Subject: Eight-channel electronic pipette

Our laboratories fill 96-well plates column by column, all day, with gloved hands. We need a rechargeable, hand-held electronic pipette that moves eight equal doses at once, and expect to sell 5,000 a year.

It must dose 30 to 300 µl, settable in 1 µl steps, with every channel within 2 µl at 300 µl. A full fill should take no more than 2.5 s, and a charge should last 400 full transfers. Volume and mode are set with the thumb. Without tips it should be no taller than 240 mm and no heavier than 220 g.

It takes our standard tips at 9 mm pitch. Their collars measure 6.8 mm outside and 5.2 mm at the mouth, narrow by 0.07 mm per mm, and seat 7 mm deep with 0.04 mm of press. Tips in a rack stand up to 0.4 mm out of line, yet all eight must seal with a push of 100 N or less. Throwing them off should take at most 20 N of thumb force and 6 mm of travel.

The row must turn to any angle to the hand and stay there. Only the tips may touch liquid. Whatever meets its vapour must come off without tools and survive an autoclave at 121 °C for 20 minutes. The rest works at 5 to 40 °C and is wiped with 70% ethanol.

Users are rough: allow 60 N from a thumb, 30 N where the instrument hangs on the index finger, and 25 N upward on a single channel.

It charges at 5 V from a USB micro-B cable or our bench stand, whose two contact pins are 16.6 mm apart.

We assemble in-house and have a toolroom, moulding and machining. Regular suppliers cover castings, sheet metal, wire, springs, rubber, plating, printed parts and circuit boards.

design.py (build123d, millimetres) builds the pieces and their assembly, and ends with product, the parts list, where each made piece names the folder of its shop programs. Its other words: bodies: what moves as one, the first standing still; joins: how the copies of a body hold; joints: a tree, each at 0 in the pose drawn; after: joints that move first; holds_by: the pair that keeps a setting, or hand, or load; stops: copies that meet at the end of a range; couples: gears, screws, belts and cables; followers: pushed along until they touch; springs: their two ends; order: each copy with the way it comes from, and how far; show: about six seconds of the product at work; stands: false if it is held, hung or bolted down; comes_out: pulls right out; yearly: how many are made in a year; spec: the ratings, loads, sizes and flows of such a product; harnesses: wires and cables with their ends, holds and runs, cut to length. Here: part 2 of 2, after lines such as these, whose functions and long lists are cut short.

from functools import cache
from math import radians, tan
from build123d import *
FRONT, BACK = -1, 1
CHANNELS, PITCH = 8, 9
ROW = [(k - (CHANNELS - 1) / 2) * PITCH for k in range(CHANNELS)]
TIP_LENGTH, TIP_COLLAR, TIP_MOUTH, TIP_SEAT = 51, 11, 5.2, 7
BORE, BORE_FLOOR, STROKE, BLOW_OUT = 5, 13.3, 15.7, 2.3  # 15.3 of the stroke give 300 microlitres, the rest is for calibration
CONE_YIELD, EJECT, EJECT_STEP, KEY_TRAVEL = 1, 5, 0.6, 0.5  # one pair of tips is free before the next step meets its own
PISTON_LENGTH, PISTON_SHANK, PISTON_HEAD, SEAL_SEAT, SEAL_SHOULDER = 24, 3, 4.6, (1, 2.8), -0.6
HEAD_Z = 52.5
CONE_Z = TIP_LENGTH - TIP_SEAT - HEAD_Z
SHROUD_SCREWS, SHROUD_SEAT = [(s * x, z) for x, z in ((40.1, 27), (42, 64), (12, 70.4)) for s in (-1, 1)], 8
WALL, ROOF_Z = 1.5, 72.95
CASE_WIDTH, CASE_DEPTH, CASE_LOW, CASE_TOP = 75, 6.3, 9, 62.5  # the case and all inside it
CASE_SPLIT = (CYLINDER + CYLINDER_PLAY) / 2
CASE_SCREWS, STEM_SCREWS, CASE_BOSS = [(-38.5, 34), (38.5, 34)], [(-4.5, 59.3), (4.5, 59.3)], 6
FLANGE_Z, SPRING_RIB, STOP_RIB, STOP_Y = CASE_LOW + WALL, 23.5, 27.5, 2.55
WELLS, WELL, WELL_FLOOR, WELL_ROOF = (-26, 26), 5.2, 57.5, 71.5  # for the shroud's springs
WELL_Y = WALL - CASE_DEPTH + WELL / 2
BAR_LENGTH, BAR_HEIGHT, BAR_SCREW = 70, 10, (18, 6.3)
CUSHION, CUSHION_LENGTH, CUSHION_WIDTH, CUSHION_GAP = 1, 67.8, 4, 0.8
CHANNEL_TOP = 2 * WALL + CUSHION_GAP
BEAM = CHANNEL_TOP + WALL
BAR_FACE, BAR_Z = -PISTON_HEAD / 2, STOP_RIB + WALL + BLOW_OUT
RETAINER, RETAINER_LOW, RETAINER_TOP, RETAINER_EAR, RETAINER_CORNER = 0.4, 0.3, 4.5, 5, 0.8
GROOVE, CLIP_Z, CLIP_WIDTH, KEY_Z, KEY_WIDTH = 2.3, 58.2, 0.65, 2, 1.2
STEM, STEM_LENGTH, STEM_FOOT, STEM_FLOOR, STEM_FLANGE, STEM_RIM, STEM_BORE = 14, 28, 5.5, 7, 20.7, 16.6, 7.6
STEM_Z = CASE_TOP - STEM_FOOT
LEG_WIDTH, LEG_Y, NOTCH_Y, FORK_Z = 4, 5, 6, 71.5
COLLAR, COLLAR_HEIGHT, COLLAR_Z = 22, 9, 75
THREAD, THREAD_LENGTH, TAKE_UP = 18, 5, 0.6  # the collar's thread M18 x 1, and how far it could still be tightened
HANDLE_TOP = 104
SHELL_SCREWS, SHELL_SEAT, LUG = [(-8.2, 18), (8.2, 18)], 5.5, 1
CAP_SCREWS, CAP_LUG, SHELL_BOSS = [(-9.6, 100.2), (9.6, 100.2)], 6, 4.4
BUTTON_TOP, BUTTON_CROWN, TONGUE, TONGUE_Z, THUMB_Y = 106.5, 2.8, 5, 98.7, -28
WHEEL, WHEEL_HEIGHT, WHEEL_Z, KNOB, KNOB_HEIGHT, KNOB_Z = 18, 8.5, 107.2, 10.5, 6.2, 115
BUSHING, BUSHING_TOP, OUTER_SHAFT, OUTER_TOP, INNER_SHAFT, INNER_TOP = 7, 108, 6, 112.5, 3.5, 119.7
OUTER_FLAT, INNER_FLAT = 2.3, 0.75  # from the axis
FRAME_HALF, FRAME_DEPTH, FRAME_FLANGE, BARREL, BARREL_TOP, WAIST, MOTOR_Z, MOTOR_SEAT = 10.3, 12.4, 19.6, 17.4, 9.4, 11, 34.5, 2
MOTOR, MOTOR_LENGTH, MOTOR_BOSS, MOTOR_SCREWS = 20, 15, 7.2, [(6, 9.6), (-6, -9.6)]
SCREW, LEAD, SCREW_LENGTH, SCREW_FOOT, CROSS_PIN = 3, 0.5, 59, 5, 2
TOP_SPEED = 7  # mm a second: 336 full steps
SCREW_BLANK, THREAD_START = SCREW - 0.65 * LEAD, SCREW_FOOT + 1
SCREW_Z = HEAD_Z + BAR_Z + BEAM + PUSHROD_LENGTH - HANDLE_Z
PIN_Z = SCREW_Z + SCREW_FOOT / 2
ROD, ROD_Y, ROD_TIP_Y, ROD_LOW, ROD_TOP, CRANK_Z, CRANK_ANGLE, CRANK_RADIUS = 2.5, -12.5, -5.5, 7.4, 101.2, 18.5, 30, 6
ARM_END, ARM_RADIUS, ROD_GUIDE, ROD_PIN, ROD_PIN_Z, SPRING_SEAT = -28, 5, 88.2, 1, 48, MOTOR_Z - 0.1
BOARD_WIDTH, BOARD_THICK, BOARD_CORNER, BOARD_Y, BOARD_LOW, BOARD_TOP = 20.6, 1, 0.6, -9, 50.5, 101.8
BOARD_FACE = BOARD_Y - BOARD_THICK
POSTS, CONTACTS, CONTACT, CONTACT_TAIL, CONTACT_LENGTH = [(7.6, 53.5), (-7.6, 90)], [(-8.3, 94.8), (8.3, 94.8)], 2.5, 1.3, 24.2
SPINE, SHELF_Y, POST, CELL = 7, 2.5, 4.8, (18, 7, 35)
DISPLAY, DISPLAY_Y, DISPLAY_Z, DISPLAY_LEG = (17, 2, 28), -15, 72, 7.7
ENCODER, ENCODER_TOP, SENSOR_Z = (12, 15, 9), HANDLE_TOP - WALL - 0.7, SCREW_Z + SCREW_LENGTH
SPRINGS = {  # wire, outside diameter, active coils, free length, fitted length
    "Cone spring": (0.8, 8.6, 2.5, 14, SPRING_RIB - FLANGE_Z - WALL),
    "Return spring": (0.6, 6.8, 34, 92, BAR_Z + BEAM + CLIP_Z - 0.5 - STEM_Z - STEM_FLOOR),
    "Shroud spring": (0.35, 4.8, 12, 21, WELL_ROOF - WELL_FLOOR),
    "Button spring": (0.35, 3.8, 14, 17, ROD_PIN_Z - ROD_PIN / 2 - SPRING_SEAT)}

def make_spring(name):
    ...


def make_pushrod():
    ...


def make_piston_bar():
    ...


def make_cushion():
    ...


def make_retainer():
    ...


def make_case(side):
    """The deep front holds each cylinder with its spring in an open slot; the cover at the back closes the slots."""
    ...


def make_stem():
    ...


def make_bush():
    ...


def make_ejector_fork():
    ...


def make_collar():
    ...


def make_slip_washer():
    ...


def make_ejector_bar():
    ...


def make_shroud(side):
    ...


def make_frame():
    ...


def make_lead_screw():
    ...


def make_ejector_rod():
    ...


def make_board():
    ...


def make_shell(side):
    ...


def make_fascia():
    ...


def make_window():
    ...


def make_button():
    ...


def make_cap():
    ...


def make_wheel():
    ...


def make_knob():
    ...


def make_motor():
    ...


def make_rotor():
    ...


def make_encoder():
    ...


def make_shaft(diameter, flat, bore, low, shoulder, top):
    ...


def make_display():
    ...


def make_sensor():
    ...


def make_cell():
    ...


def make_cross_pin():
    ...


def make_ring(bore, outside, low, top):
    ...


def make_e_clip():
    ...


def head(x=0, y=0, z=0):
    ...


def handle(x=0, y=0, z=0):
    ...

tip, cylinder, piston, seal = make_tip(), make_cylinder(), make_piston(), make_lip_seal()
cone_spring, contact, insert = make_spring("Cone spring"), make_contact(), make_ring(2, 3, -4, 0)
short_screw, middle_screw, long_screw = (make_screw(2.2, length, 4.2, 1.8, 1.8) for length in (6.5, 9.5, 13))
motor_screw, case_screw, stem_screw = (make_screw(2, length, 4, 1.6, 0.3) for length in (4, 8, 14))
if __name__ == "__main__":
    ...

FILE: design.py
    in_head, in_handle, to_front, to_back = Pos(head()), Pos(handle()), Rot(90, 0, 0), Rot(-90, 0, 0)
    inserts = [(x, CASE_SPLIT, z) for x, z in CASE_SCREWS] + [(x, -CASE_SPLIT, z) for x, z in STEM_SCREWS]
    piston_z, rod_z = BAR_Z + 2 * WALL - PISTON_LENGTH, BAR_Z + BEAM
    assembly = Compound(children=[
        in_handle * make_frame(),  # Frame-1
        in_handle * make_shell(FRONT),  # Front shell-1
        in_handle * make_shell(BACK),  # Back shell-1
        in_handle * make_fascia(),  # Fascia-1
        in_handle * make_window(),  # Window-1
        in_handle * make_cap(),  # Cap-1
        in_handle * make_button(),  # Ejector button-1
        in_handle * make_ejector_rod(),  # Ejector rod-1
        Pos(handle(0, ROD_Y, SPRING_SEAT)) * make_spring("Button spring"),  # Button spring-1
        Pos(handle(0, ROD_Y, ROD_PIN_Z)) * Rot(0, 90, 0) * Cylinder(ROD_PIN / 2 + 0.04, 5),  # Spring pin-1
        Pos(handle(z=WHEEL_Z)) * make_wheel(),  # Wheel-1
        Pos(handle(z=KNOB_Z)) * make_knob(),  # Knob-1
        Pos(handle(y=BOARD_FACE)) * to_back * make_board(),  # Main board-1
        in_handle * make_encoder(),  # Encoder-1
        in_handle * make_shaft(OUTER_SHAFT, OUTER_FLAT, INNER_SHAFT + 0.06, ENCODER_TOP, BUSHING_TOP + 0.2, OUTER_TOP),  # Encoder outer shaft-1
        in_handle * make_shaft(INNER_SHAFT, INNER_FLAT, 0, ENCODER_TOP + KEY_TRAVEL, KNOB_Z, INNER_TOP),  # Encoder inner shaft-1
        Pos(handle(0, DISPLAY_Y, DISPLAY_Z)) * make_display(),  # Display-1
        Pos(handle(0, BOARD_Y, SENSOR_Z)) * make_sensor(),  # Home sensor-1
        *[Pos(handle(x, BOARD_Y, z)) * to_back * contact for x, z in CONTACTS],  # Stand contact
        Pos(handle(0, SHELF_Y + WALL, BOARD_LOW + WALL)) * make_cell(),  # Cell-1
        Pos(handle(z=MOTOR_Z)) * make_motor(),  # Motor-1
        Pos(handle(z=MOTOR_Z)) * make_rotor(),  # Motor rotor-1
        Pos(handle(z=SCREW_Z)) * make_lead_screw(),  # Lead screw-1
        Pos(handle(z=PIN_Z)) * to_back * make_cross_pin(),  # Cross pin-1
        *[Pos(handle(x, y, MOTOR_Z - MOTOR_SEAT)) * Rot(180, 0, 0) * motor_screw for x, y in MOTOR_SCREWS],  # Motor screw
        *[Pos(handle(x, BOARD_FACE, z)) * to_front * middle_screw for x, z in POSTS],  # Board screw
        *[Pos(handle(x, SHELL_SEAT, z)) * to_back * long_screw for x, z in SHELL_SCREWS],  # Shell screw
        *[Pos(handle(x, CAP_LUG + WALL, z)) * to_back * long_screw for x, z in CAP_SCREWS],  # Hook screw
        Pos(head(z=COLLAR_Z)) * make_collar(),  # Collar-1
        Pos(head(z=COLLAR_Z + WALL)) * make_slip_washer(),  # Slip washer-1
        Pos(head(z=STEM_Z)) * make_stem(),  # Stem-1
        Pos(head(z=STEM_Z)) * make_bush(),  # Guide bush-1
        in_head * make_case(FRONT),  # Case-1
        in_head * make_case(BACK),  # Case cover-1
        *[Pos(head(*place)) * to_back * insert for place in inserts],  # Insert
        *[Pos(head(x, CASE_DEPTH, z)) * to_back * case_screw for x, z in CASE_SCREWS],  # Case screw
        *[Pos(head(x, CASE_DEPTH, z)) * to_back * stem_screw for x, z in STEM_SCREWS],  # Stem screw
        Pos(head(z=BAR_Z)) * make_piston_bar(),  # Piston bar-1
        Pos(head(z=BAR_Z + CHANNEL_TOP - CUSHION)) * make_cushion(),  # Piston cushion-1
        Pos(head(0, BAR_FACE, BAR_Z)) * to_front * make_retainer(),  # Piston retainer-1
        *[Pos(head(s * BAR_SCREW[0], BAR_FACE - RETAINER, BAR_Z + BAR_SCREW[1])) * to_front * short_screw for s in (-1, 1)],  # Retainer screw
        Pos(head(z=rod_z)) * make_pushrod(),  # Pushrod-1
        Pos(head(z=rod_z + CLIP_Z - 0.5)) * make_ring(3.2, 7, 0, 0.5),  # Washer-1
        Pos(head(z=rod_z + CLIP_Z)) * make_e_clip(),  # E-clip-1
        Pos(head(z=STEM_Z + STEM_FLOOR)) * make_spring("Return spring"),  # Return spring-1
        *[Pos(head(x, 0, piston_z)) * piston for x in ROW],  # Piston
        *[Pos(head(x, 0, piston_z)) * seal for x in ROW],  # Lip seal
        *[Pos(head(x, 0, CONE_Z)) * cylinder for x in ROW],  # Cylinder
        *[Pos(head(x, 0, FLANGE_Z + WALL)) * cone_spring for x in ROW],  # Cone spring
        Pos(head(z=FORK_Z)) * make_ejector_fork(),  # Ejector fork-1
        in_head * make_ejector_bar(),  # Ejector bar-1
        in_head * make_shroud(FRONT),  # Front shroud-1
        in_head * make_shroud(BACK),  # Back shroud-1
        *[Pos(head(x, WELL_Y, WELL_FLOOR)) * make_spring("Shroud spring") for x in WELLS],  # Shroud spring
        *[Pos(head(x, SHROUD_SEAT, z)) * to_back * long_screw for x, z in SHROUD_SCREWS],  # Shroud screw
        *[Pos(x, 0, 0) * tip for x in ROW],  # Tip
    ])


def copies(name, count):
    return [f"{name}-{k}" for k in range(1, count + 1)]


def made(name, material, finish, **more):
    return {name: {"folder": name.lower().replace(" ", "_"), "material": material, "finish": finish, **more}}


def thread(male, d, pitch, start, end):
    return {"male": male, "d": d, "pitch": pitch, "from": start, "to": end}


def slide(name, on, axis, low, high, at, **more):
    return {"name": name, "type": "slide", "on": on, "moves": name, "at": at, "axis": axis, "range": [low, high], **more}


def stop(joint, at, *pair):
    return {"joint": joint, "at": at, "between": list(pair)}


def put(names, way=None, travel=30, **more):
    return {"put": [names] if isinstance(names, str) else names, **({"from": way, "travel": travel} if way else {}), **more}


def act(name, joint, grip, at, by, curve):
    return {"act": name, "joint": joint, "from": curve[0][0], "to": curve[-1][0], "grip": grip, "at": at, "hold": "Back shell-1",
            "by": by, "curve": curve, "source": "worked"}


def seated(copy, name, low, high, x, y, z):
    return {"copy": copy, "from": [low, [x, y, z]], "to": [high, [x, y, z + SPRINGS[name][4]]]}


UP, DOWN, AHEAD, BEHIND = [0, 0, 1], [0, 0, -1], [0, -1, 0], [0, 1, 0]
EACH = range(1, CHANNELS + 1)
WHITE, BLACK, GREY, AMBER, STEEL = "#f4f4f2 plastic", "#161618 plastic", "#55575a plastic", "#c98a2b plastic", "stainless steel"
MOTOR_UNIT = "stepper motor 20 mm, 15 degrees, rotor with acetal nut M3 x 0.5, 5 ohm and 0.37 A a phase, chopped from 3.7 V, 1.4 W"
ENCODER_UNIT = "dual concentric rotary encoder 11 mm, side mount, 20 detents, push switch"
TURN = -360 / LEAD
CLICKS = [[0, 0], [4, 12], [9, 0], [14, -6], [18, 0], [22, 12], [27, 0], [32, -6], [36, 0]]
STRIPPING = [[round(HEAD_Z - TIP_LENGTH + k * EJECT_STEP + way, 2), round(force + 0.3 * k, 1)]  # a peak for each pair of tips
             for k in range(CHANNELS // 2) for way, force in ((0, 3), (0.1, 16))]

product = {
    "name": "8-channel electronic pipette, 30 to 300 microlitres",
    "yearly": 5000,
    "stands": False,
    "pieces": {
        **made("Front shell", "PC-ABS", WHITE), **made("Back shell", "PC-ABS", WHITE), **made("Cap", "PC-ABS", WHITE),
        **made("Fascia", "ABS", BLACK), **made("Window", "PC", "#08090a clear"), **made("Ejector button", "ABS", BLACK),
        **made("Wheel", "ABS", BLACK), **made("Knob", "ABS", "#0a4fc0 plastic"),
        **made("Frame", "PA6-GF30", GREY, threads=[thread(True, THREAD, 1, [0, 0, -1], [0, 0, -1 - THREAD_LENGTH])]),
        **made("Collar", "PVDF", WHITE, threads=[thread(False, THREAD, 1, [0, 0, COLLAR_HEIGHT - TAKE_UP], [0, 0, COLLAR_HEIGHT - TAKE_UP - THREAD_LENGTH])]),
        **made("Lead screw", "stainless steel 304", STEEL, threads=[thread(True, SCREW, LEAD, [0, 0, SCREW_LENGTH], [0, 0, THREAD_START]),
               thread(False, CROSS_PIN, 0.4, [0, SCREW_FOOT / 2, SCREW_FOOT / 2], [0, -SCREW_FOOT / 2, SCREW_FOOT / 2])]),
        **made("Ejector rod", "stainless spring steel 301", STEEL), **made("Main board", "FR4", "black"),
        **made("Stand contact", "brass C260", "gold"), **made("Stem", "PPS-GF40", GREY), **made("Guide bush", "phosphor bronze", "bronze"),
        **made("Case", "PPS-GF40", GREY), **made("Case cover", "PPS-GF40", GREY), **made("Slip washer", "PTFE", WHITE),
        **made("Piston bar", "PPS-GF40", BLACK), **made("Piston retainer", "stainless steel 304", STEEL),
        **made("Pushrod", "stainless steel 303", STEEL), **made("Piston", "PEI", AMBER), **made("Lip seal", "rubber EPDM", "black rubber"),
        **made("Cylinder", "PVDF", "#1c1b28 plastic"), **made("Ejector fork", "PEI", AMBER), **made("Ejector bar", "PP", "#e6e6e4 plastic"),
        **made("Front shroud", "PP", WHITE), **made("Back shroud", "PP", WHITE), **made("Piston cushion", "rubber EPDM", "black rubber"),
        "Tip": {"bought": "pipette tip 300 microlitres", "material": "PP medical", "finish": "clear", "grams": 0.3},
        **{name: made(name, "stainless steel 304", STEEL)[name] for name in SPRINGS},
        "Motor": {"bought": MOTOR_UNIT, "material": "steel", "finish": "zinc steel", "grams": 20,
                  "threads": [thread(False, 2, 0.4, [x, y, 0], [x, y, 2]) for x, y in MOTOR_SCREWS]},
        "Motor rotor": {"bought": MOTOR_UNIT, "material": "acetal (POM)", "finish": BLACK, "grams": 3,
                        "threads": [thread(False, SCREW, LEAD, [0, 0, 0], [0, 0, MOTOR_LENGTH])]},
        "Encoder": {"bought": ENCODER_UNIT, "finish": "zinc steel", "grams": 4},
        "Encoder outer shaft": {"bought": ENCODER_UNIT, "finish": "aluminium", "grams": 0.5},
        "Encoder inner shaft": {"bought": ENCODER_UNIT, "finish": "aluminium", "grams": 0.5},
        "Display": {"bought": "backlit segment display 17 x 28, I2C, 3.3 V 0.05 W", "finish": "#0c0e0e plastic", "grams": 2.5},
        "Home sensor": {"bought": "optical fork sensor ITR9608-F, 5 mm gap, 0.02 W", "finish": BLACK, "grams": 0.5},
        "Cell": {"bought": "lithium polymer cell 701835, 3.7 V 420 mAh, with protection and thermistor", "finish": "aluminium", "grams": 9},
        "Spring pin": {"bought": "spring pin ISO 8752 1 x 5", "material": STEEL, "finish": STEEL, "grams": 0.02},
        "Cross pin": {"bought": "headless screw with shank ISO 2342 M2 x 6", "material": STEEL, "finish": STEEL, "grams": 0.15,
                      "threads": [thread(True, CROSS_PIN, 0.4, [0, 0, 0], [0, 0, SCREW_FOOT / 2])]},
        "Washer": {"bought": "ISO7089 M3", "material": STEEL},
        "E-clip": {"bought": "DIN6799 2.3", "material": STEEL}, "Insert": {"bought": "INSERT M2x4"},
        # the M2 screws are set with thread locker
        "Case screw": {"bought": "ISO7045 M2x8", "material": STEEL}, "Stem screw": {"bought": "ISO7045 M2x14", "material": STEEL},
        "Motor screw": {"bought": "ISO7045 M2x4"},
        **{f"{name} screw": {"bought": f"TAPPING 2.2x{length}", "material": STEEL}
           for name, length in (("Shell", 13), ("Hook", 13), ("Board", 9.5), ("Shroud", 13), ("Retainer", 6.5))}},
    "bodies": {
        "handle": ["Frame-1"],
        "rotor": ["Motor rotor-1"], "screw": ["Lead screw-1", "Cross pin-1"],
        "wheel": ["Wheel-1", "Encoder outer shaft-1"], "knob": ["Knob-1", "Encoder inner shaft-1"],
        "button": ["Ejector button-1", "Ejector rod-1", "Spring pin-1"], "collar": ["Collar-1", "Slip washer-1"],
        "head": ["Stem-1", "Guide bush-1", "Case-1", "Case cover-1", *copies("Insert", 4), *copies("Case screw", 2), *copies("Stem screw", 2)],
        "pistons": ["Piston bar-1", "Pushrod-1", "Piston cushion-1", "Piston retainer-1", "Washer-1", "E-clip-1", *copies("Retainer screw", 2),
                    *copies("Piston", CHANNELS), *copies("Lip seal", CHANNELS)],
        "shroud": ["Front shroud-1", "Back shroud-1", "Ejector bar-1", "Ejector fork-1", *copies("Shroud screw", 6)],
        **{f"cone {k}": [f"Cylinder-{k}"] for k in EACH}, **{f"tip {k}": [f"Tip-{k}"] for k in EACH}},
    "joins": [
        ["Fascia-1", "Front shell-1", "glue"], ["Window-1", "Fascia-1", "glue"],
        ["Cell-1", "Frame-1", "glue"],  # double-sided tape
        *[[part, "Main board-1", "solder"] for part in ("Encoder-1", "Display-1", "Home sensor-1", *copies("Stand contact", 2))],
        ["Wheel-1", "Encoder outer shaft-1", "press"], ["Knob-1", "Encoder inner shaft-1", "press"],
        ["Ejector button-1", "Ejector rod-1", "press"], ["Spring pin-1", "Ejector rod-1", "press"],
        ["Stem-1", "Guide bush-1", "overmould"], ["Piston bar-1", "Pushrod-1", "overmould"], ["E-clip-1", "Pushrod-1", "snap"],
        *[[part, "Case-1", "press"] for part in copies("Insert", 4)]],  # knurled, and sunk in hot
    "joints": [
        {"name": "rotor", "type": "hinge", "on": "handle", "moves": "rotor", "at": handle(z=MOTOR_Z), "axis": UP, "range": [STROKE * TURN, -BLOW_OUT * TURN]},
        slide("screw", "handle", UP, -BLOW_OUT, STROKE, handle(z=MOTOR_Z)),
        {"name": "wheel", "type": "hinge", "on": "handle", "moves": "wheel", "at": handle(z=BUSHING_TOP), "axis": UP, "holds_by": ["Encoder outer shaft-1", "Encoder-1"]},
        {"name": "knob", "type": "turn-slide", "on": "handle", "moves": "knob", "at": handle(z=BUSHING_TOP), "axis": DOWN,
         "range": {"slide": [0, KEY_TRAVEL]}, "holds_by": ["Encoder inner shaft-1", "Encoder-1"]},
        slide("button", "handle", DOWN, 0, EJECT, handle(0, ROD_Y, SPRING_SEAT)),
        {"name": "collar", "type": "screw", "on": "handle", "moves": "collar", "at": handle(), "axis": UP, "pitch": 1,
         "range": [-360 * THREAD_LENGTH, 0], "comes_out": True},
        {"name": "head", "type": "hinge", "on": "collar", "moves": "head", "at": handle(), "axis": UP, "holds_by": ["Slip washer-1", "Stem-1"]},
        slide("pistons", "head", UP, -BLOW_OUT, STROKE, head(z=STEM_Z)),
        slide("shroud", "head", DOWN, 0, EJECT, head(z=FORK_Z)),
        # the round cylinders and tips are also free to turn
        *[slide(f"cone {k}", "head", UP, 0, CONE_YIELD, head(x, 0, FLANGE_Z)) for k, x in zip(EACH, ROW)],
        *[slide(f"tip {k}", f"cone {k}", DOWN, 0, TIP_SEAT + 3, [x, 0, TIP_LENGTH], loose=True, holds_by=[f"Tip-{k}", f"Cylinder-{k}"])
          for k, x in zip(EACH, ROW)]],
    "stops": [
        stop("screw", -BLOW_OUT, "Cross pin-1", "Frame-1"), stop("screw", STROKE, "Cross pin-1", "Frame-1"),
        stop("pistons", -BLOW_OUT, "Piston bar-1", "Case cover-1"), stop("pistons", STROKE, "Piston bar-1", "Stem-1"),
        stop("button", 0, "Ejector button-1", "Cap-1"), stop("button", EJECT, "Ejector button-1", "Front shell-1"),
        stop("shroud", 0, "Ejector bar-1", "Case-1"), stop("shroud", EJECT, "Ejector fork-1", "Stem-1"),
        *[stop(f"cone {k}", at, f"Cylinder-{k}", "Case-1") for k in EACH for at in (0, CONE_YIELD)]],
    "couples": [{"follows": "screw", "drive": "rotor", "ratio": 1 / TURN, "between": ["Lead screw-1", "Motor rotor-1"]}],
    "followers": [
        {"joint": "pistons", "between": ["Pushrod-1", "Lead screw-1"], "toward": 1},
        {"joint": "shroud", "between": ["Ejector fork-1", "Ejector rod-1"], "toward": -1},
        # no spring brings a tip back: once pushed off its cone it drops
        *[{"joint": f"tip {k}", "between": [f"Tip-{k}", "Ejector bar-1"], "toward": -1} for k in EACH]],
    "springs": [
        seated("Button spring-1", "Button spring", "handle", "button", *handle(0, ROD_Y, SPRING_SEAT)),
        seated("Return spring-1", "Return spring", "head", "pistons", *head(z=STEM_Z + STEM_FLOOR)),
        *[seated(f"Shroud spring-{k}", "Shroud spring", "head", "shroud", *head(x, WELL_Y, WELL_FLOOR)) for k, x in enumerate(WELLS, 1)],
        *[seated(f"Cone spring-{k}", "Cone spring", f"cone {k}", "head", *head(x, 0, FLANGE_Z + WALL)) for k, x in zip(EACH, ROW)]],
    "harnesses": [
        {"name": "Motor lead", "after": "Board screw-2",
         "ends": {"board": {"board": "Main board-1", "ref": "J2"},
                  "motor": {"on": "Motor-1", "by": "lead", "at": handle(-7.5, -1, MOTOR_Z + MOTOR_LENGTH), "out": UP, "row": BEHIND, "pitch": 0.8}},
         "runs": [["motor", 24, handle(-8.5, -0.5, 61), "board"]],
         "wires": [[net, f"board.{k}", f"motor.{k}", f"AWG30 {colour}", 0.37]
                   for k, (net, colour) in enumerate([("A1", "red"), ("A2", "blue"), ("B1", "green"), ("B2", "black")], 1)]},
        {"name": "Cell lead", "after": "Cell-1",
         "ends": {"board": {"board": "Main board-1", "ref": "J3"},
                  "cell": {"on": "Cell-1", "by": "lead", "at": handle(5, SHELF_Y + WALL + CELL[1] / 2, BOARD_LOW + WALL + CELL[2]), "out": UP, "row": [1, 0, 0], "pitch": 0.8}},
         "runs": [["cell", 32, handle(6, 2, 90), handle(8, -2, 82), "board"]],
         "wires": [[net, f"board.{k}", f"cell.{k}", f"AWG30 {colour}", amps]
                   for k, (net, colour, amps) in enumerate([("CELL", "red", 0.6), ("GND", "black", 0.6), ("NTC", "white", 0.01)], 1)]}],
    "order": [  # the piston bar and the stem come off their moulds with the pushrod and the bush in them
        put("Frame-1"), put(["Motor-1", "Motor rotor-1"], path=[[0, 0, 0.9], [0, -30, 0]]), put(copies("Motor screw", 2), DOWN, 8),
        put("Lead screw-1", DOWN, 80), put("Cross pin-1", BEHIND, 20),
        {"group": "board", "steps": [
            put("Main board-1"), put(["Encoder-1", "Encoder outer shaft-1", "Encoder inner shaft-1"], BEHIND),
            put(["Home sensor-1", *copies("Stand contact", 2)], BEHIND),
            {"group": "rod", "steps": [put("Ejector rod-1"), put("Button spring-1", along="Ejector rod-1"), put("Spring pin-1", [1, 0, 0], 10)]},
            put("@rod", AHEAD), put("Display-1", AHEAD)]},
        put("@board", AHEAD, 45), put(copies("Board screw", 2), AHEAD, 12), put("Cell-1", BEHIND),
        {"group": "front", "steps": [put("Front shell-1"), put("Fascia-1", AHEAD), put("Window-1", AHEAD)]},
        put("@front", AHEAD), put("Back shell-1", BEHIND), put(copies("Shell screw", 2), BEHIND),
        put("Ejector button-1", AHEAD), put("Cap-1", UP), put(copies("Hook screw", 2), BEHIND), put("Wheel-1", UP), put("Knob-1", UP),
        {"group": "head", "steps": [
            put("Case-1"), put(copies("Insert", 4), BEHIND),
            # each cylinder goes into its slot by itself, with its spring pinched, and stays there
            {"group": "cylinders", "steps": [put(copies("Cylinder", CHANNELS)), put(copies("Cone spring", CHANNELS), UP)]},
            put("@cylinders", BEHIND),
            {"group": "pistons", "steps": [
                put("Pushrod-1"), put("Piston bar-1", DOWN), put("Piston cushion-1", AHEAD), put(copies("Piston", CHANNELS), AHEAD),
                put(copies("Lip seal", CHANNELS), DOWN), put("Piston retainer-1", AHEAD), put(copies("Retainer screw", 2), AHEAD),
                {"group": "stem", "steps": [
                    put("Guide bush-1"), put("Stem-1", DOWN, 35), put("Slip washer-1", DOWN), put("Collar-1", DOWN), put("Ejector fork-1", UP)]},
                put("@stem", UP, 45), put("Return spring-1", UP, 45), put("Washer-1", UP), put("E-clip-1", [-1, 0, 0], 12)]},
            put("@pistons", path=[[0, 0, 18.3], [0, 30, 0]]), put("Case cover-1", BEHIND),
            put(copies("Stem screw", 2), BEHIND), put(copies("Case screw", 2), BEHIND), put(copies("Shroud spring", 2), UP),
            put("Ejector bar-1", DOWN), put("Front shroud-1", AHEAD), put("Back shroud-1", BEHIND), put(copies("Shroud screw", 6), BEHIND)]},
        put("@head", DOWN, 25), put(copies("Tip", CHANNELS), DOWN, 15),
    ],
    "spec": {
        "size": [99, None, 259], "grams": 195, "volts": 3.7, "watts": 2,
        "mates": [["Cylinder-1", "tip cone 200"], ["Cylinder-1", "pitch 9"]],
        # only the tips hold liquid, the other three meet its vapour; only the head is autoclaved, the handle bears 40 C
        "wetted": ["Tip-1", "Cylinder-1", "Piston-1", "Lip seal-1"], "meets": ["water", "ethanol", "autoclave"], "range_c": [5, 121],
        # newtons is the seals' drag; with the return spring's 6.4 to 9 N the greased screw needs 4 N mm of the motor's rated 8 N mm
        "work": [{"drive": "rotor", "by": "motor", "out": "pistons", "travel": STROKE + BLOW_OUT, "newtons": 4, "rated": 8}],
        "flows": [{"of": "air", "bar": 0.05, "in": [ROW[0], 0, 1], "out": head(ROW[0], 0, CONE_Z + BORE_FLOOR + 1), "bore": 0.3}],
        "loads": [{"on": "Ejector button-1", "newtons": 60, "way": DOWN, "at": handle(0, THUMB_Y, BUTTON_TOP)},
                  {"on": "Cap-1", "newtons": 30, "way": UP, "at": handle(0, 24, HANDLE_TOP - 0.5)},
                  {"on": "Cylinder-1", "newtons": 25, "way": UP, "at": head(ROW[0], 0, CONE_Z)}],
        "acts": [
            {"act": "lift", "mate": "bench", "grip": "Front shell-1", "at": handle(0, -16, 30), "by": ["weight"], "curve": [[0, 1.8], [50, 1.8]], "source": "worked"},
            act("knob detent", "wheel", "Wheel-1", handle(WHEEL / 2, 0, WHEEL_Z + 4), ["encoder detent"], CLICKS),
            act("volume dial", "knob.turn", "Knob-1", handle(KNOB / 2, 0, KNOB_Z + 2), ["encoder detent"], CLICKS),
            act("head swivel", "head", "Front shroud-1", head(35, -12, 50), [["Slip washer-1", "Stem-1"], ["Stem-1", "Frame-1"]],
                [[0, 0], [2, 8], [5, 7], [90, 7]]),
            act("tip on", "tip 1", "Tip-1", [ROW[0], -3.1, TIP_LENGTH - 5], [["Tip-1", "Cylinder-1"]], [[TIP_SEAT + 3, 0], [0.6, 0], [0, 9]]),
            act("cone yield", "cone 1", "Tip-1", [ROW[0], -3.1, TIP_LENGTH - 5], ["Cone spring-1"], [[0, 7.6], [CONE_YIELD, 10.6]]),
            act("key press", "knob.slide", "Knob-1", handle(z=KNOB_Z + KNOB_HEIGHT), ["switch dome"], [[0, 0], [0.3, 3], [0.4, 1.8], [KEY_TRAVEL, 4]]),
            act("tip eject", "button", "Ejector button-1", handle(0, THUMB_Y, BUTTON_TOP),
                ["Button spring-1", *copies("Shroud spring", 2), *[[f"Tip-{k}", f"Cylinder-{k}"] for k in EACH]],
                [[0, 2.3], *STRIPPING, [3.9, 4.2], [EJECT, 4.7]]),
            act("head off", "collar", "Collar-1", head(COLLAR / 2, 0, COLLAR_Z + 5), [["Collar-1", "Frame-1"], ["Slip washer-1", "Stem-1"]],
                [[0, 0], [-3, 400], [-20, 80], [-40, 10], [-360 * THREAD_LENGTH, 10]])]},
    "show": [
        {"light": True, "seconds": 0.2}, {"move": {"wheel": 72, "knob.turn": 90}, "seconds": 0.5},
        {"move": {"knob.slide": KEY_TRAVEL}, "seconds": 0.2}, {"move": {"knob.slide": 0, "rotor": STROKE * TURN}, "seconds": STROKE / TOP_SPEED},
        {"move": {"rotor": -BLOW_OUT * TURN}, "seconds": (STROKE + BLOW_OUT) / TOP_SPEED}, {"move": {"rotor": 0, "head": 60}, "seconds": 0.6},
        {"move": {"head": 0}, "seconds": 0.4}, {"move": {"button": EJECT}, "seconds": 0.5}],
}
